Visit note: laboratory cart robot

The customer is a young lab-automation firm with pilot laboratories waiting. It needs an omnidirectional mobile robot that drives under instrument carts, picks them up and carries them between benches. The first units should reach users soon, and what they learn there will change details. After that it wants 60 a year.

**Carts**
- Up to 250 kg each, cart included. The centre of gravity lies up to 150 mm to either side of the robot's centreline and 600 mm above the floor when lifted.
- 680 mm clear between the legs, and a flat underside 365 mm above the floor. The feet must rise at least 15 mm.
- Locating pieces for the carts come later. The top needs at least ten 10 mm through-holes for them, closed until used.

**Driving**
- Ahead, sideways and turning on the spot. Without a cart it turns inside a 1.1 m aisle.
- 0.9 m/s loaded, and stopped within 0.7 m of detecting a person.
- Floor lips of 4 mm, in any direction.
- One person can push a dead robot away.

**Energy**
- An 8 h shift at 300 W average, from a 25.6 V battery.
- It charges at the site's 1 kW wireless stations. Their receiver pad is 138 mm across and 20 mm thick. It sits on one end of the robot, centred 186 mm above the floor.

**Surroundings**
- Indoors, on smooth hard floors, among people. Surfaces are wiped with alcohol, and a spilled beaker must not reach the electronics.
- ISO 3691-4 for driverless trucks, and ISO 13854 finger gaps around moving parts.
- Under 160 kg, for the lifts and floors of older buildings.

Our own shop prints, welds, bends, mills, laser-cuts and turns. Our regular suppliers cast, forge, extrude, mould plastics and rubber, thermoform, cut gears, grind, coat and make circuit boards.

## Design

## What a loaded stop demands

I budget 140 kg for the robot, so 390 kg moves. A ramp of 1.5 m/s² from 1.06 m/s takes v²/2a = 0.37 m and leaves room for reaction time. It needs 390 × 1.5 = 585 N at the floor.

The cart's offset gives a side moment of 2,450 N × 0.15 m = 368 N m. A sideways stop adds 375 N × 0.6 m = 225 N m from the cart, and about 40 N m from the robot itself. These moments settle the suspension and the lift.

## Moving sideways with four motors

Two driven wheels with castors must shuffle to and fro to shift sideways beside a bench. Four steered wheels avoid that, but need eight motors, and their steering gear takes the height that the electronics need. Four mecanum wheels need four motors and no steering. Their price is poor step climbing sideways.

Each wheel is 203 mm in diameter and carries eight barrel-shaped rollers at 45 degrees. The stop needs 585/4 × 0.1015 = 14.8 N m a wheel. Starting at the same rate takes another 2.9 N m for 3% of rolling drag. A 250 W servo with a 30:1 planetary gearhead gives 0.8 × 30 × 0.85 = 20 N m at 100 rpm.

In a stop ahead or sideways the worst wheel load is about 1.9 kN. Two 6006 bearings carry the axle, and their housing reaches into the hollow hub. The outer bearing's middle is only 5.5 mm from the wheel's middle. The contact wanders up to 35 mm to either side as a roller passes, so this load puts up to 1.9 × 75.5/35 = 4.1 kN on that bearing. The gearhead is left with little but torque.

## Four wheels on an uneven floor

A mecanum robot steers badly with one wheel in the air, and a rigid frame on four wheels can lift one on a dip. Four sprung wheels would let the deck sag under an offset cart. I put both rear drives on one rocker that swings 2 degrees each way about a lengthwise pin. The two motors lie end to end with 28 mm between them, and the 20 mm pin passes through that gap.

A free rocker leaves the frame on three points. Two 1,000 N gas springs, 50 mm from the pin and each at the end of its stroke, hold it level up to 50 N m. On an uneven floor they shift little more than 50/0.472 = 106 N between wheels, of the 343 N that each carries on average when empty.

The wandering contact can bring a front wheel's support 35 mm nearer the middle. The front axle then resists 1,912 N × 0.201 m = 384 N m, so with the springs the frame stays level up to 434 N m. Beyond that it leans, and after 0.7 degrees meets a urethane buffer 120 mm from the pin.

## Lifting 30 mm under an offset load

A scissor lift with 400 mm arms folded to 40 mm stands at 5.7 degrees, so 2,650 N of cart and deck asks for 26 kN of thrust. Three ball screws lift directly, and three supports need no shimming. They stand on a radius of 116 mm, and one 33-tooth pinion turns their three 83-tooth gears.

The offset cart's weight falls outside that triangle. In a sideways stop one screw pushes with 3.2 kN while another pulls with 1.5 kN. So each screw has a pair of angular contact bearings and a bolted nut, well inside its 13.5 kN rating. Each ram slides in a dry bush 40 mm long, and a 12 mm steel carrier ties the rams together.

The lift drive is limited to 4 kN rated, against the 2.65 kN load. Ball screws run back under load, so the motor's brake holds the deck. It sees 2,650 × 0.005/2π × 33/83/10 = 0.08 N m and holds 1 N m.

## Seeing out, keeping fingers and spills out

Two safety scanners at opposite corners look out through a 60 mm gap between shell and deck. A plinth 59 mm high is welded round the roof opening and keeps spills out of it. A guard hangs from the deck around it and still overlaps it by 3 mm at full lift. With the deck down, 25 mm stays free above the scanners and 26 mm under the guard.

The wheels turn 5.5 to 19 mm from their arches, where a finger needs 25 mm. So a 2 mm stainless steel cover closes each arch from the side. It is screwed to the shell beside and above the wheel, and bears on both edges of the arch. A rear wheel that rocks by 2 degrees still clears it by 4.4 mm.

## Frame, battery and wiring

A 6 mm base plate, two 12 mm walls and four 12 mm cross members, all of 6061 aluminium, are screwed together, with dowels between walls and cross members. The 25.6 V, 100 Ah battery lies low between the axles and slides out sideways.

Servo drives, contactors and branch fuses sit on two trays above the motors. The computer and backup supply stand on side shelves. The safety controller and the charger's rectifier sit on the lift base. Motor leads rise through slots in the trays, with slack at the rocker. Long leads run in saddles round the lift, and the deck's light lead hangs in a loop that follows the stroke.

## Sixty a year, with changes coming

At this volume, and with pilot users about to ask for changes, laser cutting, bending, milling and turning suit nearly everything. A new hole is then a new file.

The shell is a TIG-welded aluminium body, ground flush and painted. A thermoformed one would need a new mould for each change of outline. The deck is 15 mm plate, pocketed from below. Gears are hobbed.

The rollers are the exception. At 32 a robot, 1,920 a year, they justify a small mould that forms thermoplastic polyurethane onto turned cores. It holds each core by its bearing seats, so tread and bearings share an axis.

Motors, ball screws, bearings, gas springs, scanners, battery and all electronics but the light board are bought.

## Building and servicing

1. The cross members go on the base plate, then the rocker with its drives.
2. One wall follows, then the lift as a unit, the second wall and the front drives.
3. The loaded trays slide in from the ends. Battery, shelves, wiring, wheels and carrier follow.
4. The scanners' leads are sealed into their cups. The shell is lowered over the frame and plugged in through the roof opening. Its side plate, battery door and arch covers follow, and the deck goes on last.

For service the battery leaves through its door and the wheels, once their covers are off, through the arches. With the shell off, each tray slides out at its end.

## Against the brief

- **250 kg, 150 mm off centre:** met standing and in steady running, 368 N m against 434 N m; to be tested in starts and stops. A full sideways stop would raise it to about 635 N m. The frame would then lean on a buffer with up to 201/0.12 = 1.7 kN and one front wheel would lift off the floor. So with the deck up the drives are set to ramps of 0.3 m/s², all but stops from driving ahead, and curves are as gentle: 368 + 265 × 0.3/1.5 = 421 N m. That is so near the limit that it must be tried with the heaviest, most offset cart.
- **Cart fit:** met. The robot is 357 mm high and 602 mm wide over its buttons and screw heads. The deck rises to 387 mm, so the feet lift 22 mm, less a little tread squash.
- **Fixing holes:** met, twelve with plugs. Until locators are fitted, only friction holds the cart, so they must be on before it rides among people.
- **Turning in 1.1 m:** met, the corners sweep 922 mm.
- **0.9 m/s:** met ahead, 1.06 m/s. Missed in other directions with a cart: the gentler ramp allows only 0.45 m/s, to stop in 0.45²/0.6 = 0.34 m. Is that enough?
- **Stop within 0.7 m:** to be tested. The ramp leaves 0.33 m for reaction.
- **4 mm lips:** about 5 mm expected ahead, to be tested. Missed sideways: the wheel plates clear the floor by only 4.5 mm before the tread squashes, and I rate it at 3 mm. Smaller plates are needed, with the roller screws set further in and smaller thrust washers, as these clear the floor by only 4.1 and 3.8 mm. How far, and whether the washers and the shaft seats that this shortens still hold, have to be worked out.
- **Pushing a dead robot:** to be tested. A held button releases the wheel brakes from the backup supply.
- **8 h at 300 W:** met with a new battery, 2,560/300 = 8.5 h. Ageing will use up that margin: below 2,400/2,560 = 94% of its capacity the battery misses the shift. Would the customer rather have a larger one, or charge during the shift?
- **Charging pad:** met, at 186 mm.
- **Under 160 kg:** 140 kg is an estimate, to be weighed.
- **Finger gaps:** met as drawn around scanners and guard, with 25 and 26 mm against 25 mm. The welded shell's tolerance can use that up, and has to be worked out. Missed in two places. The 8 mm gap between deck and cart closes during a lift, so the safety controller lets the lift run only while the scanners see nobody within reach of the cart. The arch covers end 35 mm above the floor, and fingers that get under them reach a wheel that turns 7.5 mm behind. Both remain pinch points. The scanners' field for a lift has to be worked out from an arm's reach. The covers need flexible skirts below them, and their lower edges must be tested for fingers.
- **ISO 3691-4:** to be tested.
- **Spills:** missed at the fan and the isolator, otherwise to be tested. The scanner cups open upward and have a drain, but also an opening for their leads. Sealant closes it round them, as a grommet's lip has no room beside the scanner. The fan's slots in the rear end are open to liquid that runs down it, and need a drip hood. So is the 60 mm hole in the battery door, through which the isolator is turned; it needs a flap.
- **Wiping with alcohol:** to be tested. Alcohol can craze acrylic, so the ring that holds the deck's light strip is aluminium sheet.

## Low wheel plates, pinch points and ways in for spills

The model that follows doesn't have the smaller wheel plates, the covers' skirts, the drip hood or the isolator's flap yet. They hold up its release, and so do the tests and calculations still open above, and the customer's answers on sideways speed and battery.

design.py (build123d, millimetres) builds the pieces and their assembly, and ends with product, the parts list, where each made piece names the folder of its shop programs. Its other words: bodies: what moves as one, the first standing still; joins: how the copies of a body hold; joints: a tree, each at 0 in the pose drawn; stops: copies that meet at the end of a range; couples: gears, screws, belts and cables; followers: pushed along until they touch; rolls: how it runs on the floor; cables: drawn only; order: each copy with the way it comes from, and how far; show: about six seconds of the product at work; along: threaded on before the wire is fixed; carries: the load of its use; yearly: how many are made in a year; spec: the ratings, loads, sizes and flows of such a product; drives: what moves each axis; tools: tool points with their payload; unit: two parts of one bought reducer or screw; tolerances: datums, sizes and fits that matter, by piece. Part 1 of 4:

FILE: design.py
"""Omnidirectional cart carrier: four mecanum wheels, a sprung rocking rear axle and a three-screw deck lift."""
import math
from functools import cache

from build123d import *


# Shell. x runs along the robot, the charger end is at -x.
LENGTH, WIDTH, CORNER_R = 744, 592, 36
SKIRT_Z, LEDGE_Z, LEDGE_T, LEDGE_R = 35, 279, 5, 4
EAVES_Z = LEDGE_Z - LEDGE_T
END_T, SIDE_T, WELL_T, WELL_DEPTH = 3, 8, 3, 108
ARCH_R, ARCH_Z, LIP_R = 107, 115, 1
HATCH_W, HATCH_Z0, HATCH_Z1 = 182, 46, 218  # opening behind each side plate
DOOR_W, DOOR_Z0, DOOR_Z1, PANEL_T = 212, 40, 223, 2
DOOR_SCREWS = [(x, z) for x in (-98, 98) for z in (52, 212)]
ARCH_COVER_W, ARCH_COVER_Z1 = 226, 238  # it bears on 5 of the wall at each side of the arch
ARCH_COVER_SCREWS = [(x, z) for x in (-98, 98) for z in (185, 226)]
CONTROLS = [(35 * k - 52.5, 203) for k in range(4)]
CONTROL_D = 19
COVER_AT, COVER_W, COVER_H = (-193, 138), 90, 165
COVER_SCREWS = [(x, y) for x in (-36, 36) for y in (-73.5, 73.5)]
COVER_OPENING = (56, 124)
STOP_AT, CUP_D, CUP_DEPTH, CUP_T = (202, 226), 74, 38, 3
PAD_Z, PAD_D, PAD_T, PAD_SCREW_R, PAD_LUG = 186, 138, 20, 63, 10
PAD_OUTLET = (0, -PAD_D / 2 - 8, PAD_T / 2)
PAD_SCREWS = [(PAD_SCREW_R, PAD_Z), (0, PAD_Z + PAD_SCREW_R), (-PAD_SCREW_R, PAD_Z)]
PAD_PLATE_W, PAD_PLATE_Z0, PAD_PLATE_T = 176, 37, 4
PAD_PLATE_SCREWS = [(-67, 60), (67, 60)]
PAD_LEAD_D, PAD_LEAD_Z, PAD_CLIP_Y, PAD_CLIP_Z, PAD_CLIP_H = 8, 42, -112, (115, 225), 12
PAD_NOTCH_W, PAD_NOTCH_Y, WALL_NOTCH_Y = 52, -50, -62  # the lead goes in aslant
FAN_Z, FAN_SIDE, FAN_T, FAN_PITCH, GRILLE_T = 215, 80, 20, 71.5, 1.5
FAN_SCREWS = [(x * FAN_PITCH / 2, FAN_Z + y * FAN_PITCH / 2) for x in (-1, 1) for y in (-1, 1)]
VENT_SLOTS = [(10 * k, length) for k, length in zip(range(-3, 4), (40, 60, 70, 74, 70, 60, 40))]
SCANNER_AT, SCANNER_SIDE, SCANNER_SUNK, SCANNER_BODY_H, SCANNER_HEAD_D = (-308, -232), 64, 41, 42, 50
SCANNER_H = 76  # its cap stays 25 below the lowered deck and its retainer (ISO 13854, finger)
MOUNT_SIDE, MOUNT_FLATS, MOUNT_T, MOUNT_CUP, MOUNT_SCREW_R, SCANNER_SCREW_R = 112, 82, 3, 71, 56, 22
ANTENNA_AT, ANTENNA_SIZE, ANTENNA_LEAD = (164, -279), (108, 24, 2), -40
PLINTH, PLINTH_T = (304, 223, 64), 3  # half length, half width, cut corner
PLINTH_H = 59
ROOF_OPENING = (292, 211, 91)  # with the deck off, a hand reaches the plugs here
LIGHT_LEAD_AT, STRIP_PLUG, STRIP_PLUG_X = (-10, 188), (40, 12, 8), 30
ISOLATOR_AT, ISOLATOR_HOLE_D = (52, 126), 60

# Deck
DECK_L, DECK_W, DECK_R, DECK_Z, DECK_T = 740, 586, 48, 342, 15
DECK_BEVEL, REBATE_H, REBATE_W, STRIP_T, RETAINER_T = 3, 10, 5, 6, 3
PLUGS = [(sx * x, sy * y) for x, y in ((138, 148), (138, 248), (318, 148)) for sx in (-1, 1) for sy in (-1, 1)]
HEAD_POCKET = (48, 6)
PLUG_D, PLUG_T, PLUG_SEAT, PLUG_STEM_D = 38, 2, 3, 10
PLUG_GROOVES, PLUG_GROOVE_D = [(-6, -4), (-3, -1)], 9.4  # they leave three gripping rings
LABEL_SEATS, LABEL_SEAT = [(-320, 257), (320, -257)], (32, 16, 2)
POCKET_DEPTH, POCKET_R, CHANNEL_W = 9, 12, 10
DECK_POCKETS = [(s * 222, 0, 114, 244) for s in (-1, 1)] + [(x, s * 170, length, 60) for x, length in ((-203, 76), (0, 224), (203, 76)) for s in (-1, 1)]
RETAINER_SCREWS = [(x, s * 277) for x in (-290, -100, 100, 290) for s in (-1, 1)] + [(s * 354, y) for y in (-100, 100) for s in (-1, 1)]
# The guard hangs from the deck round the plinth. It overlaps it by 3 at full stroke, and stays 26 above the ledge and 25 from the scanners
GUARD_H, GUARD_T, GUARD_GAP, GUARD_SEAM, GUARD_FLANGE, GUARD_RELIEF = 37, 1.5, 3, 1, 22, (25, 4)
GUARD_X, GUARD_Y = [v + GUARD_GAP + GUARD_T for v in PLINTH[:2]]
GUARD_SCREW_IN, GUARD_SCREW_X, GUARD_SCREW_Y = 14, (-190, -30), 100
GUARD_SCREWS = [(GUARD_SCREW_IN - GUARD_X, s * GUARD_SCREW_Y) for s in (-1, 1)] + [(x, s * (GUARD_Y - GUARD_SCREW_IN)) for x in GUARD_SCREW_X for s in (-1, 1)]

# Mecanum wheel. z is its axis, from the wheel's middle outward.
WHEEL_R, WHEEL_X, WHEEL_Y, WHEEL_FACE = 101.5, 222, 236, 52.5
PLATE_D, PLATE_CHAMFER, PLATE_Z, PLATE_BORE = 194, 3, 30, 78
RECESS_D, RECESS_Z, HUB_SCREW_R, HUB_DOWEL_ANGLE = 130, 47.5, 46, 45
ROLLERS, ROLLER_ORBIT, ROLLER_ANGLE, ROLLER_PHASE = 8, 80, 45, 15
ROLLER_L, ROLLER_END_R, TREAD_EDGE_R, CORE_D, CORE_END_D, CORE_BELLY = 100, 14.6, 1, 31, 21, 30
CORE_KEYS, CORE_KEY_W = [(8, 28), (38, 21)], 3  # from, diameter: grooves that anchor the tread
NEEDLE_D, NEEDLE_L, SHAFT_D = 14, 14, 10  # HK1014-2RS
NEEDLE_SEAT, SEAT_DEPTH, SEAT_MOUTH, CORE_BORE = NEEDLE_D - 0.03, NEEDLE_L + 1, 0.4, 11  # R6, for a drawn cup in aluminium; the seat's floor stops it from walking in
THRUST_OD, THRUST_T, ROLLER_PLAY = 20, 1, 0.6  # at each end a hardened race runs on a bronze washer: 1.2 MPa and 0.53 m/s at rated torque
LUG_FACE = (ROLLER_L + ROLLER_PLAY) / 2 + 2 * THRUST_T  # along the roller's axis
NOTCH_FLOOR, NOTCH_D, SHAFT_SEAT = 60, 14, SHAFT_D + 0.1
GROOVE_Z, GROOVE_W, GROOVE_X = 49.5, 6, 72
GROOVE_Y = LUG_FACE / math.sin(math.radians(ROLLER_ANGLE)) - GROOVE_Z - GROOVE_W / 2
HUB_D, HUB_PILOT, HUB_ROOM, HUB_END, HUB_WEB = 104, PLATE_BORE - 0.04, 72, 34, 8
CAP_T, TRIM_T = 3, 2
LOBES, LOBE_TIP_R, LOBE_ROOT_R, LOBE_TIP_ANGLE, LOBE_ROOT_ANGLE, LOBE_PHASE = 8, 60, 44, 24, 37, 38
WING_HUB_R, WING_R, WING_ROOT_W, WING_TIP_W, WING_PHASE = 20, 38, 7, 14, 13

# Wheel drive
AXLE_D, AXLE_COLLAR_D, AXLE_Z0, AXLE_Z1, AXLE_THREAD = 30, 38, -73, 47.2, (25, 1.5)
AXLE_SEAT = AXLE_D + 0.01  # k6: the inner rings turn under the load, and are pressed on against a tube on the outer bearing's inner ring
AXLE_KEY, AXLE_KEY_Z, AXLE_KEY_SEAT = (8, 7, 20), 20, 4  # DIN 6885 A 8 x 7 x 20
HUB_KEYWAY, MOTOR_KEYWAY, GEAR_KEYWAY, AXLE_KEYWAY_L = (8, 18.3), (5, 9.3), (4, 7.8), 25  # DIN 6885: width, and floor from the axis
KEYWAY_RELIEF = (19.2, 3)  # diameter, width: the slotting tool runs out into it
BEARING_D, BEARING_W, BEARING_Z = 55, 13, (-47, -12)  # 6006-2RS C3: the press fit takes up the extra play
CLIP_GROOVE_D, CLIP_GROOVE_W, CLIP_T = 58, 2.15, 2  # DIN 472 55 x 2
CLIP_Z = BEARING_Z[1] + BEARING_W + 0.1
RELIEF_D, RELIEF_Z, RELIEF_W, END_THREAD_L = 22.7, 32.5, 3, 14
NOSE_D, NOSE_Z, FLANGE_D, FLANGE_T, FLANGE_SCREW_R = 68, 6.5, 112, 8, 46
MOTOR_Z, MOTOR_PILOT, MOTOR_SCREW_R, MOTOR_SHAFT_D, MOTOR_SHAFT_L = -78, 50, 35, 14, 30  # 60 mm gearhead face
MOTOR_SHOULDER, MOTOR_KEY_L, MOTOR_KEY_Z = 4, 22, 17  # DIN 6885 A 5 x 5 x 22
MOTOR_OUTLET, ENCODER_OUTLETS = (0, 46.5, -162), [(x, 34, -216) for x in (-7, 7)]  # moulded-on leads: power and brake; encoder, its second channel
PLATE_T, DRIVE_PLATE = 12, (144, 116)
FLANGE_Z = MOTOR_Z + PLATE_T
CHEEK_X, CHEEK_H, CHEEK_SCREW = 64, 92, 34
DRIVE_SCREWS = [(x, y) for x in (-CHEEK_X, CHEEK_X) for y in (-CHEEK_SCREW, CHEEK_SCREW)]
DRIVE_DOWELS = [(-CHEEK_X, 0), (CHEEK_X, 0)]

# Frame and rocker
BASE_T, FRAME_X, WING_SIZE = 6, 346, (212, 560)
FLOOR_Z = SKIRT_Z + BASE_T
WALL_OUT = WHEEL_Y + MOTOR_Z
WALL_IN = WALL_OUT - PLATE_T
WALL_Y = WALL_OUT - PLATE_T / 2
CLEVIS, CROSS_TOP, CROSS_SCREW_Z, CROSS_DOWEL_Z, CROSS_FOOT_Y = 85, 168, (60, 150), 105, 80
CROSS_X = [-WHEEL_X - CLEVIS, -WHEEL_X + CLEVIS, WHEEL_X - CLEVIS, WHEEL_X + CLEVIS]
WALL_FOOT_X = (-330, -124, 124, 330)
BASE_SCREWS = [(x, s * WALL_Y) for x in WALL_FOOT_X for s in (-1, 1)] + [(x, s * CROSS_FOOT_Y) for x in CROSS_X for s in (-1, 1)]
SHELL_SCREW_X = (-280, 280)
SHELL_SCREWS = [(x, s * WALL_Y) for x in SHELL_SCREW_X for s in (-1, 1)]
BAY_W, ROCKER_GAP_W, GEAR_GAP_W = 228, 150, 272
PIN_D, BUSH_D, BUSH_FLANGE_D, DOWEL_D, DOWEL_L = 20, 26, 34, 5, 24
DOWEL_SEAT, DOWEL_SLOT = DOWEL_D - 0.03, (7, DOWEL_D + 0.1)  # pressed into the inner piece; the outer one has one round hole, and slots for the others
PIN_L = 2 * CLEVIS + PLATE_T
BUSH_FLANGE_T = CLEVIS - CHEEK_X - PLATE_T - 0.2
KEEPER_T, KEEPER_PITCH, ROCK = 4, 26, 2
SPRING_Y, SPRING_D, SPRING_L, SPRING_STROKE, SPRING_ROD_D, SPRING_NOTCH_W = 50, 19, 44, 7, 11, 26
SPRINGS = [(WHEEL_X - CHEEK_X, s * SPRING_Y) for s in (-1, 1)]
BUFFER_Y, BUFFER_D, BUFFER_H, CHEEK_WINDOW_Y = 120, 30, 13, 100
BUFFERS = [(WHEEL_X + CHEEK_X - 2, s * BUFFER_Y) for s in (-1, 1)]

COLUMN_R, COLUMN_ANGLES, DECK_SCREW_SPAN, STROKE, LEAD = 116, (0, 120, 240), 64, 30, 5
MODULE, PINION_TEETH, GEAR_TEETH, BACKLASH = 2, 33, 83, 0.15
GEAR_Z, GEAR_T, GEAR_HUB_D, GEAR_HOLE_R, GEAR_HOLE_D, JOURNAL_D = 190, 10, 22, 50, 25, 12
LIFT_BASE_Z, LIFT_BASE_X, LIFT_SCREW_X, LIFT_DOWEL_X = 204, (-125, 174), (-100, 20, 140), (-42, 80)
LIFT_TOP = LIFT_BASE_Z + PLATE_T
WALL_SCREWS = [(x, z) for x in CROSS_X for z in CROSS_SCREW_Z] + [(x, LIFT_BASE_Z + PLATE_T / 2) for x in LIFT_SCREW_X]
WALL_DOWELS = [(x, CROSS_DOWEL_Z) for x in CROSS_X] + [(x, LIFT_BASE_Z + PLATE_T / 2) for x in LIFT_DOWEL_X]
WALL_SLOTS = WALL_DOWELS[:1] + WALL_DOWELS[2:]
PINION_Z, PINION_T, PINION_TOP = LIFT_TOP - MOTOR_SHAFT_L - 0.5, 15.5, LIFT_TOP - MOTOR_SHOULDER
THRUST_D, THRUST_W, THRUST_Z = 32, 10, 210  # 7201 BE, a pair
SHOULDER_Z = THRUST_Z + 2 * THRUST_W
SCREW_CLIP_D, SCREW_CLIP_W, SCREW_CLIP_Z = 33.7, 1.3, SHOULDER_Z + 0.05  # DIN 472 32 x 1.2
SEAT_PILOT, COLUMN_FLANGE_D, COLUMN_FLANGE_T, COLUMN_SCREW_R = 44, 88, 8, 39
SLEEVE_Z = LIFT_TOP + COLUMN_FLANGE_T
SLEEVE_D, SLEEVE_ROOM, GUIDE_D, GUIDE_L, RAM_D = 68, 58, 55, 40, 50
NUT_Z, NUT_FLANGE_T, NUT_D, NUT_L, NUT_SCREW_R = 242, 10, 28, 50, 19  # flanged ball nut 16 x 5
RAM_Z, RAM_COLLAR_D, RAM_COLLAR_T = NUT_Z + NUT_FLANGE_T, 56, 6
CARRIER_T, CARRIER_EDGE, CARRIER_EYE = 12, 25, 150
CARRIER_Z = DECK_Z - CARRIER_T
SWITCH_Z, SWITCH_R, SWITCH_L = (255, 283), RAM_COLLAR_D / 2 + 0.7, 22  # they sense the collars of the first two rams
SLEEVE_TURNS = (0, 180, 0)
LIFT_MOTOR_Z, LIFT_MOTOR_SOCKETS = 266, (-125, -165)
# Covers close over the gears where they stand out of the walls and the lift base, 2 above and 2.5 round their teeth
HOOD_T, HOOD_Z, HOOD_SKIRT_Z, HOOD_R, HOOD_RELIEF = 1.5, GEAR_Z + GEAR_T + 2, 183, MODULE * (GEAR_TEETH + 2) / 2 + 2.5, 4
HOOD_REACH, HOOD_SCREW_X, HOOD_SCREW_Z, HOOD_FLANGE_W = 30, 30, LIFT_BASE_Z + PLATE_T / 2, 72
APRON_W, APRON_REACH, APRON_SCREW_Y = 2 * WALL_IN - 2, HOOD_R + COLUMN_R / 2 + LIFT_BASE_X[0], 100

# Battery and electrics
BATTERY, BATTERY_POLES, BATTERY_SOCKETS = (166, 460, 138), [(-50, 108), (-50, 62)], [(62, 42), (62, 22)]  # plus, minus; CAN, remote switch
POLE_H, POLE_BLOCK = 6, (32, 22, 22)
RAIL_T, RAIL_X, RAIL_Y, RAIL_LEAD_IN = 8, (BATTERY[0] / 2 + 1, 106), (-230, 276), (8, 40)
STRAP_T, STRAP_W, STRAP_Y, STRAP_SCREW_X, STRAP_FOOT_X = 2, 30, 205, 98, RAIL_X[1]
STRAP_X, STRAP_H = RAIL_X[0] + 2 + STRAP_T / 2, BATTERY[2] + 1 - RAIL_T  # the straps stand behind the rails' edges and 1 above the battery
FOAM, FOAM_GAP = (74, 3, 22), 2  # the foam on the stops is squeezed by a third
CHOCK_T, CHOCK_W, CHOCK_H, CHOCK_FOOT, CHOCK_SCREWS = 3, 80, 32, 34, [(-25, 22), (25, 22)]
CHOCK_SLOT = (9.5, 5.5)  # the stops are pushed up to the battery
TRAY_T, TRAY_X, TRAY_W, TRAY_SCREW_Y, TRAY_SLOT = 3, (127, 344), 288, 56, (28, 140)
TRAY_WAY_AT, TRAY_WAY = (-160, 80), (24, 60)  # for the battery's leads
TRAY_TOP = CROSS_TOP + TRAY_T
TRAY_STUD_D, TRAY_STUD_H = 8, 4  # a tray slides in from its end, under the heads of two shoulder screws
TRAY_STUDS, TRAY_SCREWS = [[(x, s * TRAY_SCREW_Y) for x in xs for s in (-1, 1)] for xs in (CROSS_X[1:3], CROSS_X[::3])]
SHELF_Z, SHELF_W, SHELF_D, SHELF_EAR, SHELF_EAR_H, SHELF_SCREW_X, SHELF_SCREW_Z = 218, 210, 112, 26, 34, 92, 241
SHELF_TOP = SHELF_Z + TRAY_T
EAR_T, EAR_L, PLUG_W, PLUG_H = 3, 12, 12, 20
BOARD, BOARD_AT, BOARD_T, STANDOFF_D, STANDOFF_H = (100, 70), (48, 62), 1.6, 4.2, 7
BOARD_HOLES = [(x, y) for x in (-45, 45) for y in (-30, 30)]
UNIT_SIZE = {"Servo drive": (80, 72, 30), "Contactor": (56, 40, 50), "Precharge resistor": (40, 20, 16), "Shunt regulator": (76, 48, 36), "Distribution block": (100, 34, 22), "Converter": (44, 38, 55),
             "Ethernet switch": (44, 38, 55), "Rectifier": (140, 60, 48), "Inertial sensor": (36, 36, 14), "Safety controller": (158, 56, 22), "Computer": (170, 84, 44), "Backup supply": (66, 80, 44)}
UNIT_AT = {"Servo drive": [(-290, -102, TRAY_TOP, 0), (-290, 102, TRAY_TOP, 0), (290, -102, TRAY_TOP, 180), (290, 102, TRAY_TOP, 180), (290, 0, TRAY_TOP, 180)],
           "Contactor": [(-188, -95, TRAY_TOP, 90), (-265, 0, TRAY_TOP, 90)], "Precharge resistor": [(-197, -19, TRAY_TOP, 90)], "Shunt regulator": [(-319, 0, TRAY_TOP, 90)],
           "Distribution block": [(-191, 80, TRAY_TOP, 90)], "Converter": [(195, 108, TRAY_TOP, 90)], "Ethernet switch": [(195, -108, TRAY_TOP, 90)], "Rectifier": [(80, -112, LIFT_TOP, 0)],
           "Inertial sensor": [(40, -56, LIFT_TOP, 0)], "Safety controller": [(83, 112, LIFT_TOP, 0)], "Computer": [(0, -214, SHELF_TOP, 0)], "Backup supply": [(-55, 222, SHELF_TOP, 180)]}
FIVE_PORTS = [(x, y) for x in (-14, 0, 14) for y in (-9, 9)][:5]
UNIT_PORTS = {"Servo drive": [(x, y) for x in (30, 8, -14) for y in (-24, 0, 24)], "Contactor": [(-20, 0), (20, 0), (0, -13), (0, 13)], "Precharge resistor": [(0, 0)], "Shunt regulator": [(24, -12)],
              "Distribution block": [(14 * k - 42, y) for k in range(7) for y in (-9, 9)][:13], "Converter": FIVE_PORTS, "Ethernet switch": FIVE_PORTS,
              "Rectifier": [(-30, -6), (-6, 12), (14, 12), (38, -18), (58, 0)], "Inertial sensor": [(0, 0)], "Safety controller": [(14 * k - 70, y) for k in range(11) for y in (-14, 14)][:21],
              "Computer": [(20 * k - 60, 32) for k in range(7)], "Backup supply": [(20 * k - 20, 30) for k in range(3)]}
BOARD_PORTS = [(-27, -26), (-9, -26), (11, -26), (29, -26)]  # supply, CAN, light, fan

# Cable ways: a row of saddles on each wall, and a bridge across each tray. They ring the lift, clear of its gears and its carrier.
SADDLE, SADDLE_WALL, SADDLE_FOOT, SADDLE_SEAT, SADDLE_GATE = (40, 30, 12), 2.5, 6, 3, 9  # window's width and height, length
SADDLE_X, SADDLE_Y = (-170, -90, 90, 170), (-50, 50)
BRIDGE_X, BRIDGE_W, BRIDGE_T, POST_H, POST_STUD = 232, 20, 6, 15, 8
BRIDGE_Z = EAVES_Z + POST_H
POSTS = [(sx * BRIDGE_X, sy * WALL_Y) for sx in (-1, 1) for sy in (-1, 1)]
POWER_SADDLES = [(128, 122), (80, 152)]  # y, z on the second cross member: the battery's leads pass behind it, then before it
HOLDER, HOLDER_WALL = (22, 12, 16), 1.5  # window's width and height, length
SHELF_HOLDER_AT, FAN_HOLDER_AT = (50, 57), (315, 100)

# Fasteners
PITCH = {3: 0.5, 4: 0.7, 5: 0.8, 6: 1, 8: 1.25}
CLEAR = {3: 3.4, 4: 4.5, 5: 5.5, 6: 6.6, 8: 9}
CAP_HEAD = {3: (5.5, 2.5), 4: (7, 3), 5: (8.5, 4), 6: (10, 5), 8: (13, 6)}  # head, key
BUTTON_HEAD = {4: (7.6, 2.2, 2.5), 5: (9.5, 2.75, 3), 6: (10.5, 3.3, 4)}  # head, height, key
FLAT_KEY = {3: 2, 6: 4, 8: 5}
COUNTERBORE = {5: (10, 5.5), 6: (11, 6.5)}  # diameter, depth
CLINCH = {4: (7.9, 5.4), 5: (8.7, 6.4)}  # body, shank
TAP_DEPTH, SHORT_TAP = 16, 10

LOW, HIGH = (Align.CENTER, Align.CENTER, Align.MIN), (Align.CENTER, Align.CENTER, Align.MAX)
ON_LINE = (Align.CENTER, Align.MIN)
SUB = Mode.SUBTRACT
FLIP = Rot(180, 0, 0)


def polar(r, angle):
    return r * math.cos(math.radians(angle)), r * math.sin(math.radians(angle))


def cross(r, start=45):
    """Four places on a bolt circle."""
    return [polar(r, start + 90 * k) for k in range(4)]


def facing(origin, normal):
    return Plane(origin, z_dir=normal).location


def at_z(points, z):
    return [(x, y, z) for x, y in points]


COLUMNS = [polar(COLUMN_R, a) for a in COLUMN_ANGLES]
HUB_DOWEL = polar(HUB_SCREW_R, HUB_DOWEL_ANGLE)
DECK_SCREWS = [tuple((Rot(0, 0, a) * Pos(COLUMN_R, s * DECK_SCREW_SPAN / 2)).position)[:2] for a in COLUMN_ANGLES for s in (-1, 1)]
SCANNERS = [Rot(0, 0, a) * Pos(SCANNER_AT) * Rot(0, 0, 225) for a in (0, 180)]
ANTENNAS = [Rot(0, 0, a) * Pos(ANTENNA_AT) for a in (0, 180)]


def half_round(size, out=0):
    """Corners of the front half of an outline with cut corners, so far outside it."""
    x, y, cut = size[0] + out, size[1] + out, size[2] + out * (2 - math.sqrt(2))
    return [(0, -y), (cut - x, -y), (-x, cut - y), (-x, y - cut), (cut - x, y), (0, y)]


PLINTH_LINE = half_round(PLINTH, -PLINTH_T / 2)
GUARD_LINE = [(min(x, -GUARD_SEAM / 2), y) for x, y in half_round(PLINTH, GUARD_GAP + GUARD_T / 2)]


def round_columns(r):
    return [(x + u, y + v) for x, y in COLUMNS for u, v in cross(r)]


def unit_screws(*names):
    """The two screws of each of these electric units."""
    spans = [(x, y, z, polar(UNIT_SIZE[name][0] / 2 + EAR_L / 2, turn)) for name in names for x, y, z, turn in UNIT_AT[name]]
    return [(x + s * u, y + s * v, z) for x, y, z, (u, v) in spans for s in (-1, 1)]


NUTS_IN = {"Front tray": [p for p in unit_screws(*UNIT_AT) if p[2] == TRAY_TOP and p[0] < 0], "Rear tray": [p for p in unit_screws(*UNIT_AT) if p[2] == TRAY_TOP and p[0] > 0],
           "Computer shelf": unit_screws("Computer"), "Control shelf": unit_screws("Backup supply")}
STRAP_SCREWS = [(x, y) for x in (-STRAP_SCREW_X, STRAP_SCREW_X) for y in (-STRAP_Y, STRAP_Y)]
BATTERY_STOP_SCREWS = [(x, s * (BATTERY[1] / 2 + FOAM_GAP + y)) for s in (-1, 1) for x, y in CHOCK_SCREWS]


def holes(places, d):
    with Locations(*places):
        Hole(d / 2)


def blind(places, d, depth):
    """A drilled hole with its point."""
    with Locations(*places):
        Cylinder(d / 2, depth, align=HIGH, mode=SUB)
        with Locations((0, 0, -depth)):
            Cone(0, d / 2, d / 2 / math.tan(math.radians(59)), align=HIGH, mode=SUB)


def tapped(places, d, depth=TAP_DEPTH):
    blind(places, d - PITCH[d], depth + 3 * PITCH[d])
    with Locations(*places):
        Cylinder(d / 2, depth, align=HIGH, mode=SUB)


def reamed(places, d, depth):
    blind(places, round(d - 0.2, 1), depth + 0.5)
    with Locations(*places):
        Cylinder(d / 2, depth, align=HIGH, mode=SUB)


def slots(places, size, rotation=0):
    with BuildSketch() as openings:
        with Locations(*places):
            SlotOverall(*size, rotation=rotation)
    return openings.sketch


def counterbored(places, d):
    with Locations(*places):
        CounterBoreHole(CLEAR[d] / 2, COUNTERBORE[d][0] / 2, COUNTERBORE[d][1])


def countersunk(places, d):
    with Locations(*places):
        CounterSinkHole(CLEAR[d] / 2, 1.12 * d, counter_sink_angle=90)


def section(*corners):
    """Half section of a turned piece. Corners are (diameter, z), or (diameter, z, chamfer)."""
    points = []
    for k, corner in enumerate(corners):
        here = Vector(corner[0] / 2, corner[1])
        beside = [Vector(c[0] / 2, c[1]) for c in (corners[k - 1], corners[(k + 1) % len(corners)])]
        points += [here + (p - here).normalized() * corner[2] for p in beside] if len(corner) > 2 else [here]
    with BuildSketch(Plane.XZ) as half:
        with BuildLine():
            Polyline(points, close=True)
        make_face()
    return half.sketch


def tube_section(bore, d, z0, z1, edge=0.5):
    return section((bore, z0, edge), (d, z0, edge), (d, z1, edge), (bore, z1, edge))


def bent_section(points, t, r, plane):
    """Section of a bent sheet: its middle line runs through the points, r is the inside radius."""
    with BuildLine() as middle:
        FilletPolyline(points, radius=r + t / 2)
    with BuildSketch(plane) as strip:
        add(Face(Wire(middle.edges()).offset_2d(t / 2, side=Side.LEFT, closed=True)))
        add(Face(Wire(middle.edges()).offset_2d(t / 2, side=Side.RIGHT, closed=True)))
    return strip.sketch


def gear_gaps(teeth):
    """What the hob takes from round involute teeth of 20 degrees; one tooth lies on +x."""
    pitch_r = MODULE * teeth / 2
    base_r, tip_r, root_r = pitch_r * math.cos(math.radians(20)), pitch_r + MODULE, pitch_r - 1.25 * MODULE

    def half(r):
        involute = lambda a: math.tan(a) - a
        return math.degrees((math.pi * MODULE / 2 - BACKLASH) / (2 * pitch_r) + involute(math.radians(20)) - involute(math.acos(min(base_r / r, 1))))

    radii = [root_r + (tip_r + 0.2 - root_r) * k / 4 for k in range(5)]
    step = 360 / teeth
    with BuildSketch() as gap:
        with BuildLine():
            Spline([polar(r, half(r)) for r in radii])
            Line(polar(radii[-1], half(radii[-1])), polar(radii[-1], step - half(radii[-1])))
            Spline([polar(r, step - half(r)) for r in radii])
            ThreePointArc(polar(root_r, half(root_r)), polar(root_r, step / 2), polar(root_r, step - half(root_r)))
        make_face()
    with BuildSketch() as gaps:
        with PolarLocations(0, teeth):
            add(gap.sketch)
    return gaps.sketch


def keyway(width, reach, z0, z1):
    """DIN 6885 keyway in a hub, toward +x."""
    with Locations((reach / 2, 0, z0)):
        Box(reach, width, z1 - z0, align=LOW, mode=SUB)


def key_slot(width, length, floor, z):
    with BuildSketch(Plane.YZ.offset(floor)) as slot:
        with Locations((0, z)):
            SlotOverall(length, width, rotation=90)
    return slot.sketch


# Shell: a weldment, ground flush, filled and painted

def make_shell_top():
    with BuildPart() as top:
        with BuildSketch():
            RectangleRounded(LENGTH, WIDTH, CORNER_R)
        extrude(amount=LEDGE_T)
        fillet(top.edges().group_by(Axis.Z)[-1], LEDGE_R)
        with BuildSketch():
            Polygon([(s * x, s * y) for s in (1, -1) for x, y in half_round(ROOF_OPENING)[4:0:-1]], align=None)
            with Locations(*SCANNERS):
                RectangleRounded(MOUNT_CUP + 1, MOUNT_CUP + 1, 6)
        extrude(amount=LEDGE_T, mode=SUB)
        holes(SHELL_SCREWS, CLEAR[6])
        holes([at * Pos(0, s * MOUNT_SCREW_R) for at in SCANNERS for s in (-1, 1)], 3)
        holes([at * Pos(ANTENNA_LEAD, 0) for at in ANTENNAS], 7)
    return top.part


def end_wall(charger):
    """x runs across the robot, y up from the floor, z inward."""
    with BuildPart() as wall:
        with BuildSketch(Plane.XZ.offset(-SKIRT_Z)):
            with Locations((0, 2 * CORNER_R)):
                RectangleRounded(WIDTH, 4 * CORNER_R, CORNER_R)
                RectangleRounded(WIDTH - 2 * END_T, 4 * CORNER_R - 2 * END_T, CORNER_R - END_T, mode=SUB)
            Rectangle(2 * WIDTH, CORNER_R, align=ON_LINE, mode=Mode.INTERSECT)
        extrude(amount=SKIRT_Z - EAVES_Z)
        extrude(end_wall_openings(charger), amount=END_T, mode=SUB)
    return wall.part


def lead_notch(x):
    with BuildSketch() as notch:
        with Locations((x, SKIRT_Z)):
            RectangleRounded(PAD_NOTCH_W, 2 * (PAD_LEAD_Z + PAD_LEAD_D / 2 + 2 - SKIRT_Z), 5)
    return notch.sketch


def end_wall_openings(charger):
    with BuildSketch() as openings:
        with Locations(STOP_AT):
            Circle(CUP_D / 2)
        with Locations(COVER_AT):
            RectangleRounded(*COVER_OPENING, 8)
            with Locations(*COVER_SCREWS):
                Circle(CLINCH[4][1] / 2)
        if charger:
            with Locations(*PAD_SCREWS):
                Circle(CLINCH[4][1] / 2)
            with Locations(*PAD_PLATE_SCREWS):
                Circle(CLINCH[5][1] / 2)
            add(lead_notch(WALL_NOTCH_Y))
        else:
            with Locations(*FAN_SCREWS):
                Circle(CLEAR[4] / 2)
            for x, length in VENT_SLOTS:
                with Locations((x, FAN_Z)):
                    SlotOverall(length, 6, rotation=90)
    return openings.sketch


def make_shell_front():
    return end_wall(True)


def make_shell_rear():
    return end_wall(False)


def side_wall(hatch_z0):
    """x runs along the robot, y up from the floor, z outward."""
    with BuildPart() as side:
        with BuildSketch():
            with Locations((0, SKIRT_Z)):
                Rectangle(LENGTH - 2 * CORNER_R, EAVES_Z - SKIRT_Z, align=ON_LINE)
            with Locations((-WHEEL_X, 0), (WHEEL_X, 0)):
                SlotCenterToCenter(2 * ARCH_Z, 2 * ARCH_R, rotation=90, mode=SUB)
        extrude(amount=SIDE_T)
        fillet([e for e in side.edges().group_by(Axis.Z)[-1] if abs(abs(e.center().X) - WHEEL_X) < ARCH_R + 1 and SKIRT_Z + 1 < e.center().Y < EAVES_Z - 1], LIP_R)
        with BuildSketch():
            with Locations((0, hatch_z0)):
                RectangleRounded(HATCH_W, HATCH_Z1 - hatch_z0, 5, align=ON_LINE)
        extrude(amount=SIDE_T, mode=SUB)
        holes(DOOR_SCREWS, 4)
        holes([(s * WHEEL_X + x, z) for s in (-1, 1) for x, z in ARCH_COVER_SCREWS], 4)
    return side.part


def make_shell_side():
    return side_wall(HATCH_Z0)


def make_shell_battery_side():  # no sill, so that the battery slides out
    return side_wall(0)


def make_wheel_well():
    leg = ARCH_Z - SKIRT_Z
    with BuildPart() as well:
        with BuildSketch():
            SlotCenterPoint((0, -leg), (0, 0), 2 * (ARCH_R + WELL_T))
            SlotCenterPoint((0, -leg), (0, 0), 2 * ARCH_R, mode=SUB)
            with Locations((0, -leg)):
                Rectangle(3 * ARCH_R, 3 * ARCH_R, align=ON_LINE, mode=Mode.INTERSECT)
        extrude(amount=WELL_DEPTH)
    return well.part


def make_button_cup():
    with BuildPart() as cup:
        revolve(section((22.3, -CUP_T), (CUP_D + 2 * CUP_T, -CUP_T, 1), (CUP_D + 2 * CUP_T, CUP_DEPTH), (CUP_D, CUP_DEPTH), (CUP_D, 0), (22.3, 0)))  # 22.3: IEC 60947 panel hole
    return cup.part


def make_plinth_half():
    """Welded all round to the ledge, so that a spill stays outside."""
    with BuildPart() as half:
        extrude(bent_section(PLINTH_LINE, PLINTH_T, PLINTH_T, Plane.XY), amount=PLINTH_H, dir=(0, 0, 1))
    return half.part


def door(controls):
    with BuildPart() as plate:
        with BuildSketch():
            with Locations((0, DOOR_Z0)):
                RectangleRounded(DOOR_W, DOOR_Z1 - DOOR_Z0, 6, align=ON_LINE)
        extrude(amount=PANEL_T)
        holes(DOOR_SCREWS, CLEAR[4])
        if controls:
            holes(CONTROLS, CONTROL_D + 0.3)
        else:
            holes([(-ISOLATOR_AT[0], ISOLATOR_AT[1])], ISOLATOR_HOLE_D)
    return plate.part


def make_side_plate():
    return door(True)


def make_battery_door():
    return door(False)


def make_arch_cover():
    """x runs along the robot from the wheel's middle, y up from the floor."""
    with BuildPart() as cover:
        with BuildSketch():
            with Locations((0, SKIRT_Z)):
                RectangleRounded(ARCH_COVER_W, ARCH_COVER_Z1 - SKIRT_Z, 6, align=ON_LINE)
        extrude(amount=PANEL_T)
        holes(ARCH_COVER_SCREWS, CLEAR[4])
    return cover.part


def make_service_cover():
    with BuildPart() as cover:
        with BuildSketch():
            RectangleRounded(COVER_W, COVER_H, 8)
        extrude(amount=PANEL_T)
        holes(COVER_SCREWS, CLEAR[4])
    return cover.part


def make_pad_plate():
    with BuildPart() as plate:
        with BuildSketch():
            with Locations((0, PAD_PLATE_Z0)):
                Rectangle(PAD_PLATE_W, PAD_Z - PAD_PLATE_Z0, align=ON_LINE)
            with Locations((0, PAD_Z)):
                Circle(PAD_PLATE_W / 2)
        extrude(amount=PAD_PLATE_T)
        fillet(plate.edges().filter_by(Axis.Z).group_by(Axis.Y)[0], 2)
        extrude(lead_notch(-PAD_NOTCH_Y), amount=PAD_PLATE_T, mode=SUB)
        holes(PAD_SCREWS, CLEAR[4])
        holes(PAD_PLATE_SCREWS, CLEAR[5])
    return plate.part


def make_scanner_mount():
    """x points out of the shell's corner; the flange lies on the ledge."""
    with BuildPart() as mount:
        with BuildSketch() as flange:
            Rectangle(MOUNT_SIDE, MOUNT_SIDE, rotation=45)
            Rectangle(MOUNT_FLATS, 2 * MOUNT_SIDE, mode=Mode.INTERSECT)
            fillet(flange.vertices(), 6)
        extrude(amount=MOUNT_T)
        with BuildSketch():  # cup
            RectangleRounded(MOUNT_CUP, MOUNT_CUP, 7)
        extrude(amount=-SCANNER_SUNK - MOUNT_T)
        with BuildSketch(Plane.XY.offset(-SCANNER_SUNK)):
            RectangleRounded(SCANNER_SIDE + 1, SCANNER_SIDE + 1, 4)
        extrude(amount=SCANNER_SUNK + MOUNT_T, mode=SUB)
        with Locations((-MOUNT_CUP / 2, 0, -SCANNER_SUNK / 2 - 3)):  # way for the two leads
            Box(8, 40, 18, mode=SUB)
        with Locations((MOUNT_CUP / 2, 0, -SCANNER_SUNK)):  # drain, toward the floor outside the wheel well
            Box(8, 12, 4, align=LOW, mode=SUB)
        holes([(0, s * SCANNER_SCREW_R) for s in (-1, 1)], CLEAR[4])
        countersunk([(0, s * MOUNT_SCREW_R, MOUNT_T) for s in (-1, 1)], 3)
    return mount.part


# Deck

def deck_outline(inset):
    with BuildSketch() as outline:
        RectangleRounded(DECK_L - 2 * inset, DECK_W - 2 * inset, DECK_R - inset)
    return outline.sketch


def deck_pockets():
    with BuildSketch() as pockets:
        for x, y, length, width in DECK_POCKETS:
            with Locations((x, y)):
                RectangleRounded(length, width, POCKET_R)
        Circle(CARRIER_EYE / 2)
    return pockets.sketch


def lead_channel():
    with BuildSketch() as channel:
        SlotCenterPoint((LIGHT_LEAD_AT[0], (LIGHT_LEAD_AT[1] + DECK_W / 2) / 2), LIGHT_LEAD_AT, CHANNEL_W)
    return channel.sketch


def make_deck():
    with BuildPart() as deck:
        extrude(deck_outline(0), amount=DECK_T)
        chamfer(deck.edges().group_by(Axis.Z)[-1], DECK_BEVEL)
        extrude(deck_outline(-1) - deck_outline(REBATE_W), amount=REBATE_H, mode=SUB)  # seat of the light strip
        extrude(deck_pockets(), amount=POCKET_DEPTH, mode=SUB)
        extrude(lead_channel(), amount=POCKET_DEPTH, mode=SUB)
        with Locations(*COLUMNS):  # room for the heads of the rams' screws
            Cylinder(HEAD_POCKET[0] / 2, HEAD_POCKET[1], align=LOW, mode=SUB)
        with Locations(*at_z(PLUGS, DECK_T)):
            CounterBoreHole(PLUG_STEM_D / 2, PLUG_D / 2, PLUG_SEAT)
        with BuildSketch(Plane.XY.offset(DECK_T)):
            with Locations(*LABEL_SEATS):
                RectangleRounded(*LABEL_SEAT[:2], 6)
        extrude(amount=-LABEL_SEAT[2], mode=SUB)
        countersunk(at_z(DECK_SCREWS, DECK_T), 8)
        tapped([Pos(p) * FLIP for p in RETAINER_SCREWS + GUARD_SCREWS + [(-x, -y) for x, y in GUARD_SCREWS]], 4, 9)
    return deck.part


def make_deck_guard():
    t, (clear, slit) = GUARD_T, GUARD_RELIEF
    (seam, _), (corner_x, _), (_, corner_y) = GUARD_LINE[:3]
    flange = lambda edge, s: [(s * (edge - t / 2), -slit - t), (s * (edge - t / 2), -t / 2), (s * (edge - GUARD_FLANGE), -t / 2)]
    with BuildPart() as guard:
        extrude(bent_section(GUARD_LINE, t, t, Plane.XY.offset(-slit)), amount=GUARD_H - slit, dir=(0, 0, -1))
        extrude(bent_section(flange(GUARD_X, -1), t, t, Plane.XZ), amount=-corner_y - clear, both=True)
        for s in (-1, 1):
            extrude(bent_section(flange(GUARD_Y, s), t, t, Plane.YZ.offset(seam)), amount=seam - corner_x - clear, dir=(-1, 0, 0))
        holes(GUARD_SCREWS, CLEAR[4])
    return guard.part


def make_deck_plug():
    stem = PLUG_STEM_D + 0.08
    with BuildPart() as plug:
        grooves = [corner for z0, z1 in PLUG_GROOVES for corner in ((stem, z0), (PLUG_GROOVE_D, z0), (PLUG_GROOVE_D, z1), (stem, z1))]
        revolve(section((0, -8), (stem, -8, 0.8), *grooves, (stem, 0), (PLUG_D - 0.5, 0), (PLUG_D - 0.5, PLUG_T, 0.3), (0, PLUG_T)))
    return plug.part


def make_light_retainer():
    with BuildPart() as retainer:
        extrude(deck_outline(1) - deck_outline(26), amount=RETAINER_T)
        holes(RETAINER_SCREWS, CLEAR[4])
    return retainer.part


# Mecanum wheel

def roller_place(hand, k):
    """Middle of roller k, with z along its axis toward the outer plate."""
    return Rot(0, 0, 360 * k / ROLLERS) * Pos(ROLLER_ORBIT, 0, 0) * Rot(-hand * ROLLER_ANGLE, 0, 0)


def wheel_plate_section():
    return section((PLATE_BORE, PLATE_Z, 0.5), (PLATE_D, PLATE_Z, 0.5), (PLATE_D, WHEEL_FACE, PLATE_CHAMFER), (RECESS_D, WHEEL_FACE, 0.5), (RECESS_D, RECESS_Z), (PLATE_BORE, RECESS_Z, 0.5))


def wheel_plate(hand):
    """The outer plate; turned over, it is the inner one."""
    with BuildPart() as plate:
        revolve(wheel_plate_section())
        with BuildPart(mode=Mode.PRIVATE) as groove:  # room for a roller's end; one flank is its thrust face
            for z, width in ((GROOVE_Z, GROOVE_W), (PLATE_Z - 1, GROOVE_W + 2 * (GROOVE_Z - PLATE_Z + 1))):
                with BuildSketch(Plane.XY.offset(z)):
                    SlotCenterPoint((WHEEL_R, hand * GROOVE_Y), (GROOVE_X, hand * GROOVE_Y), width)
            loft(ruled=True)
        with PolarLocations(0, ROLLERS):
            add(groove.part, mode=SUB)
        with Locations(*[roller_place(hand, k) * Pos(0, 0, NOTCH_FLOOR) for k in range(ROLLERS)]):
            Cylinder(NOTCH_D / 2, 30, align=LOW, mode=SUB)
            Cylinder(SHAFT_SEAT / 2, 12, align=HIGH, mode=SUB)
        counterbored(at_z(cross(HUB_SCREW_R, 0), RECESS_Z), 6)
        holes([HUB_DOWEL], DOWEL_D)  # clocks the two plates of a wheel to each other
    return plate.part


def make_right_wheel_plate():
    return wheel_plate(1)


def make_left_wheel_plate():
    return wheel_plate(-1)


def make_hub():
    with BuildPart() as hub:
        revolve(section((HUB_ROOM, -HUB_END, 0.5), (HUB_PILOT, -HUB_END, 0.5), (HUB_PILOT, -PLATE_Z), (HUB_D, -PLATE_Z, 0.5), (HUB_D, PLATE_Z, 0.5), (HUB_PILOT, PLATE_Z), (HUB_PILOT, HUB_END, 0.5),
                        (AXLE_D, HUB_END, 0.5), (AXLE_D, HUB_WEB, 0.5), (HUB_ROOM, HUB_WEB)))
        keyway(*HUB_KEYWAY, HUB_WEB, HUB_END)
        tapped([side * Pos(*p, PLATE_Z) for side in (Pos(), FLIP) for p in cross(HUB_SCREW_R, 0)], 6)
        reamed([side * Pos(*HUB_DOWEL, PLATE_Z) for side in (Pos(), FLIP)], DOWEL_SEAT, 13)
    return hub.part


def core_section():
    end, belly = ROLLER_L / 2, CORE_BELLY / 2
    floor, drill = end - SEAT_DEPTH, NEEDLE_D - 0.25
    point = (drill - CORE_BORE) / 2 / math.tan(math.radians(59))
    outside = lambda z: CORE_D - (CORE_D - CORE_END_D) * max(z - belly, 0) / (end - belly)
    inner_key, outer_key = [[(outside(z), z), (d, z), (d, z + CORE_KEY_W), (outside(z + CORE_KEY_W), z + CORE_KEY_W)] for z, d in CORE_KEYS]
    half = [*inner_key, (CORE_D, belly), *outer_key, (CORE_END_D, end), (NEEDLE_SEAT, end, SEAT_MOUTH), (NEEDLE_SEAT, floor), (drill, floor), (drill, floor - 0.5), (CORE_BORE, floor - 0.5 - point)]
    return section(*[(d, -z, *edge) for d, z, *edge in half[::-1]], *half)


def make_roller_core():
    with BuildPart() as core:
        revolve(core_section())
    return core.part


def barrel():
    """A roller's outside: with it the wheel's outline is a circle."""
    end = ROLLER_L / 2
    with BuildPart() as whole:
        with BuildSketch(Plane.XZ):
            with BuildLine():
                ThreePointArc((ROLLER_END_R, -end), (WHEEL_R - ROLLER_ORBIT, 0), (ROLLER_END_R, end))
                Polyline((ROLLER_END_R, end), (0, end), (0, -end), (ROLLER_END_R, -end))
            make_face()
        revolve()
        fillet(whole.edges().filter_by(GeomType.CIRCLE).filter_by(Plane.XY), TREAD_EDGE_R)
    return whole.part


def make_roller_tread():  # polyurethane of 90 Shore A
    with BuildPart() as tread:
        add(barrel())
        revolve(core_section(), mode=SUB)
        Cylinder(NEEDLE_D / 2 + 1, ROLLER_L, mode=SUB)
    return tread.part


def make_roller_shaft():  # flush with both notch floors, so that its screws don't draw the plates together
    end = NOTCH_FLOOR
    with BuildPart() as shaft:
        revolve(section((0, -end), (SHAFT_D, -end, 0.5), (SHAFT_D, end, 0.5), (0, end)))
        tapped([Pos(0, 0, end), FLIP * Pos(0, 0, end)], 6, END_THREAD_L)
    return shaft.part


def make_hub_cap():
    with BuildPart() as cap:
        Cylinder(RECESS_D / 2 - 0.6, CAP_T, align=LOW)
        Hole(CLEAR[8] / 2)  # clears the weld of the stud
    return cap.part


def make_hub_ring():
    corners = ((LOBE_ROOT_R, -LOBE_ROOT_ANGLE), (LOBE_TIP_R, -LOBE_TIP_ANGLE), (LOBE_TIP_R, LOBE_TIP_ANGLE), (LOBE_ROOT_R, LOBE_ROOT_ANGLE))
    with BuildPart() as ring:
        with BuildSketch():
            Circle(RECESS_D / 2 - 0.6)
            Polygon([polar(r, 360 * k / LOBES + angle / 2) for k in range(LOBES) for r, angle in corners], align=None, mode=SUB)
        extrude(amount=TRIM_T)
    return ring.part


def make_wing_cap():
    with BuildPart() as cap:
        with BuildSketch():
            Circle(WING_HUB_R)
            with PolarLocations(0, 4):
                Polygon((WING_HUB_R - 2, -WING_ROOT_W / 2), (WING_R, -WING_TIP_W / 2), (WING_R, WING_TIP_W / 2), (WING_HUB_R - 2, WING_ROOT_W / 2), align=None)
        extrude(amount=TRIM_T)
    return cap.part


# Wheel drive

def stub_axle_section(seat):
    shoulder, seat_end, thread_z = BEARING_Z[0], BEARING_Z[1] + BEARING_W, RELIEF_Z + RELIEF_W
    return section((0, AXLE_Z0), (AXLE_COLLAR_D, AXLE_Z0, 1), (AXLE_COLLAR_D, shoulder, 0.5), (seat, shoulder), (seat, seat_end), (AXLE_D - 0.03, seat_end + 1),
                   (AXLE_D - 0.03, RELIEF_Z, 1), (RELIEF_D, RELIEF_Z), (RELIEF_D, thread_z), (AXLE_THREAD[0], thread_z), (AXLE_THREAD[0], AXLE_Z1, 1.2), (0, AXLE_Z1))


def make_stub_axle():
    with BuildPart() as axle:
        revolve(stub_axle_section(AXLE_SEAT))
        reamed([Pos(0, 0, AXLE_Z0) * FLIP], MOTOR_SHAFT_D, MOTOR_SHAFT_L)
        with Locations((0, 0, AXLE_Z0)):
            Cone(MOTOR_SHAFT_D / 2 + 0.5, MOTOR_SHAFT_D / 2, 0.5, align=LOW, mode=SUB)
        with Locations((0, 0, AXLE_Z0 + AXLE_KEYWAY_L)):
            Cylinder(KEYWAY_RELIEF[0] / 2, KEYWAY_RELIEF[1], align=LOW, mode=SUB)
        keyway(*MOTOR_KEYWAY, AXLE_Z0, AXLE_Z0 + AXLE_KEYWAY_L)
        extrude(key_slot(AXLE_KEY[0], AXLE_KEY[2], AXLE_D / 2 - AXLE_KEY_SEAT, AXLE_KEY_Z), amount=AXLE_KEY[1], mode=SUB)
        tapped([(0, 0, AXLE_Z1)], 6, END_THREAD_L)
    return axle.part


def spacer(z0, z1):
    with BuildPart() as ring:
        revolve(tube_section(AXLE_D + 0.2, AXLE_COLLAR_D, z0, z1))
    return ring.part


def make_bearing_spacer():
    return spacer(BEARING_Z[0] + BEARING_W, BEARING_Z[1])


def make_hub_spacer():
    return spacer(BEARING_Z[1] + BEARING_W, HUB_WEB)


def make_bearing_housing():
    pilot, back, shoulder = MOTOR_PILOT - 0.03, FLANGE_Z - 5, BEARING_Z[0]
    with BuildPart() as housing:
        revolve(section((42, back, 0.5), (pilot, back, 0.5), (pilot, FLANGE_Z), (FLANGE_D, FLANGE_Z, 0.5), (FLANGE_D, FLANGE_Z + FLANGE_T, 0.5), (NOSE_D, FLANGE_Z + FLANGE_T),
                        (NOSE_D, NOSE_Z, 1), (BEARING_D, NOSE_Z, 1), (BEARING_D, CLIP_Z + CLIP_GROOVE_W), (CLIP_GROOVE_D, CLIP_Z + CLIP_GROOVE_W), (CLIP_GROOVE_D, CLIP_Z), (BEARING_D, CLIP_Z),
                        (BEARING_D, shoulder), (49, shoulder), (49, shoulder - 2), (42, shoulder - 2)))
        holes(cross(FLANGE_SCREW_R, 0), CLEAR[8])
    return housing.part

def make_drive_plate():
    with BuildPart() as plate:
        with BuildSketch():
            RectangleRounded(*DRIVE_PLATE, 8)
            Circle(MOTOR_PILOT / 2, mode=SUB)
        extrude(amount=PLATE_T)
        counterbored(at_z(cross(MOTOR_SCREW_R), PLATE_T), 5)
        holes(cross(FLANGE_SCREW_R, 0), 8)
        holes(DRIVE_SCREWS, CLEAR[6])
        holes(DRIVE_DOWELS[:1], DOWEL_D)
        extrude(slots(DRIVE_DOWELS[1:], DOWEL_SLOT), amount=PLATE_T, mode=SUB)
    return plate.part


# Frame and rocker

def make_base_plate():
    """z points down, so that the countersinks are on top."""
    with BuildPart() as base:
        with BuildSketch() as outline:
            Rectangle(2 * FRAME_X, 2 * WALL_OUT)
            Rectangle(*WING_SIZE)
            with Locations((WHEEL_X, -WALL_OUT), (WHEEL_X, WALL_OUT)):  # room for the rocker's swing
                Rectangle(ROCKER_GAP_W, 28, mode=SUB)
            fillet(outline.vertices(), 6)
        extrude(amount=BASE_T)
        countersunk(at_z(BASE_SCREWS + SPRINGS, BASE_T), 6)
        holes(BUFFERS, 8)
        holes(STRAP_SCREWS + BATTERY_STOP_SCREWS, 5)
    return base.part


def make_frame_wall():
    """x runs along the robot, y up from the floor."""
    middle = PLATE_T / 2
    with BuildPart() as wall:
        with BuildSketch() as outline:
            with Locations((0, FLOOR_Z)):
                Rectangle(2 * FRAME_X, EAVES_Z - FLOOR_Z, align=ON_LINE)
            Rectangle(BAY_W, LIFT_BASE_Z - 2, align=ON_LINE, mode=SUB)  # battery bay
            with Locations((0, LIFT_BASE_Z - 22)):
                Rectangle(GEAR_GAP_W, 20, align=ON_LINE, mode=SUB)
            with Locations((WHEEL_X, 0)):
                Rectangle(ROCKER_GAP_W, CROSS_TOP + 2, align=ON_LINE, mode=SUB)
            fillet([v for v in outline.vertices() if FLOOR_Z + 1 < v.Y < EAVES_Z - 1], 6)
            with Locations((-WHEEL_X, WHEEL_R + 4)):  # the front motor passes here
                RectangleRounded(104, 112, 15, mode=SUB)
            with Locations((-262, 225), (262, 225)):  # cable windows
                RectangleRounded(120, 46, 12, mode=SUB)
            with Locations((-42, 240), (42, 240)):
                RectangleRounded(68, 36, 10, mode=SUB)
        extrude(amount=PLATE_T)
        holes(WALL_SCREWS, CLEAR[6])
        holes([(COLUMNS[1][0] + s * HOOD_SCREW_X, HOOD_SCREW_Z) for s in (-1, 1)], 4)
        holes([(x - WHEEL_X, y + WHEEL_R) for x, y in DRIVE_SCREWS] + [(s * SHELF_SCREW_X, SHELF_SCREW_Z) for s in (-1, 1)], 6)
        holes(WALL_DOWELS[1:2], DOWEL_D)
        extrude(slots(WALL_SLOTS, DOWEL_SLOT), amount=PLATE_T, mode=SUB)
        holes([(x - WHEEL_X, WHEEL_R) for x, _ in DRIVE_DOWELS], DOWEL_SEAT)
        tapped([facing((x, FLOOR_Z, middle), (0, -1, 0)) for x in WALL_FOOT_X], 6)
        tapped([facing((x, EAVES_Z, middle), (0, 1, 0)) for x in SHELL_SCREW_X], 6)
        tapped([facing((x, EAVES_Z, middle), (0, 1, 0)) for x in (-BRIDGE_X, *SADDLE_X, BRIDGE_X)], 4, SHORT_TAP)
    return wall.part


def make_cross_member():
    """x runs across the robot, y up from the floor."""
    middle = PLATE_T / 2
    with BuildPart() as member:
        with BuildSketch():
            with Locations((0, FLOOR_Z)):
                Rectangle(2 * WALL_IN, CROSS_TOP - FLOOR_Z, align=ON_LINE)
            with Locations((-78, 105), (78, 105)):
                RectangleRounded(76, 64, 12, mode=SUB)
        extrude(amount=PLATE_T)
        holes([(0, WHEEL_R)], PIN_D)
        holes([(0, WHEEL_R + KEEPER_PITCH)], 6)
        holes([(s * y, z) for y, z in POWER_SADDLES for s in (-1, 1)], 4)
        tapped([facing((s * WALL_IN, z, middle), (s, 0, 0)) for s in (-1, 1) for z in CROSS_SCREW_Z], 6)
        reamed([facing((s * WALL_IN, CROSS_DOWEL_Z, middle), (s, 0, 0)) for s in (-1, 1)], DOWEL_SEAT, 13)
        tapped([facing((s * CROSS_FOOT_Y, FLOOR_Z, middle), (0, -1, 0)) for s in (-1, 1)], 6)
        tapped([facing((s * TRAY_SCREW_Y, CROSS_TOP, middle), (0, 1, 0)) for s in (-1, 1)], 6)
    return member.part


def make_rocker_cheek():
    middle = PLATE_T / 2
    with BuildPart() as cheek:
        with BuildSketch() as outline:
            Rectangle(2 * WALL_OUT, CHEEK_H)
            with Locations(*[(y, FLOOR_Z + SPRING_L - WHEEL_R) for _, y in SPRINGS]):  # seats of the gas springs' rods
                Rectangle(SPRING_NOTCH_W, CHEEK_H, align=(Align.CENTER, Align.MAX), mode=SUB)
            fillet(outline.vertices().group_by(Axis.Y)[1], 6)
            with Locations((-CHEEK_WINDOW_Y, 0), (CHEEK_WINDOW_Y, 0)):
                RectangleRounded(52, 44, 12, mode=SUB)
        extrude(amount=PLATE_T)
        Hole(BUSH_D / 2)
        tapped([facing((s * WALL_OUT, y, middle), (s, 0, 0)) for s in (-1, 1) for y in (-CHEEK_SCREW, CHEEK_SCREW)], 6)
        reamed([facing((s * WALL_OUT, 0, middle), (s, 0, 0)) for s in (-1, 1)], DOWEL_SEAT, 13)
    return cheek.part


def make_rocker_bush():
    seat = BUSH_D + 0.04
    with BuildPart() as bush:
        revolve(section((PIN_D, -PLATE_T, 0.5), (seat, -PLATE_T, 0.8), (seat, 0), (BUSH_FLANGE_D, 0), (BUSH_FLANGE_D, BUSH_FLANGE_T, 0.5), (PIN_D, BUSH_FLANGE_T, 0.5)))
    return bush.part


def make_rocker_pin():
    d = PIN_D - 0.06
    with BuildPart() as pin:
        revolve(section((0, -PIN_L), (d, -PIN_L, 1), (d, 0, 0.5), (0, 0)))
        tapped([(0, 0, 0)], 6)
    return pin.part


def make_pin_keeper():
    with BuildPart() as keeper:
        with BuildSketch():
            SlotCenterPoint((0, KEEPER_PITCH / 2), (0, 0), 28)
        extrude(amount=KEEPER_T)
        holes([(0, 0), (0, KEEPER_PITCH)], CLEAR[6])
    return keeper.part


# Deck lift

def make_lift_base():
    """z points down, so that the counterbores are on top."""
    middle = PLATE_T / 2
    with BuildPart() as base:
        with BuildSketch():
            with Locations((sum(LIFT_BASE_X) / 2, 0)):
                Rectangle(LIFT_BASE_X[1] - LIFT_BASE_X[0], 2 * WALL_IN)
        extrude(amount=PLATE_T)
        Hole(MOTOR_PILOT / 2)
        holes(COLUMNS, SEAT_PILOT)
        holes(round_columns(COLUMN_SCREW_R), 5)
        holes([(x, -y) for x, y, z in unit_screws(*UNIT_AT) if z == LIFT_TOP], 4)
        counterbored(at_z(cross(MOTOR_SCREW_R), PLATE_T), 5)
        tapped([facing((x, s * WALL_IN, middle), (0, s, 0)) for x in LIFT_SCREW_X for s in (-1, 1)], 6)
        reamed([facing((x, s * WALL_IN, middle), (0, s, 0)) for x in LIFT_DOWEL_X for s in (-1, 1)], DOWEL_SEAT, 13)
        tapped([facing((x, s * y, middle), (x, 0, 0)) for x, y in zip(LIFT_BASE_X, (APRON_SCREW_Y, HOOD_SCREW_X)) for s in (-1, 1)], 4, SHORT_TAP)
    return base.part


def make_thrust_housing():
    pilot, top_pilot, groove = SEAT_PILOT - 0.03, SLEEVE_ROOM - 0.04, SCREW_CLIP_Z + SCREW_CLIP_W
    with BuildPart() as housing:
        revolve(section((27, LIFT_BASE_Z, 0.5), (pilot, LIFT_BASE_Z, 0.8), (pilot, LIFT_TOP), (COLUMN_FLANGE_D, LIFT_TOP, 0.5), (COLUMN_FLANGE_D, SLEEVE_Z, 0.5), (top_pilot, SLEEVE_Z),
                        (top_pilot, SHOULDER_Z + 4, 0.8), (THRUST_D, SHOULDER_Z + 4, 0.5), (THRUST_D, groove), (SCREW_CLIP_D, groove), (SCREW_CLIP_D, SCREW_CLIP_Z),
                        (THRUST_D, SCREW_CLIP_Z), (THRUST_D, THRUST_Z), (27, THRUST_Z)))
        holes(at_z(cross(COLUMN_SCREW_R), SLEEVE_Z), CLEAR[5])
    return housing.part
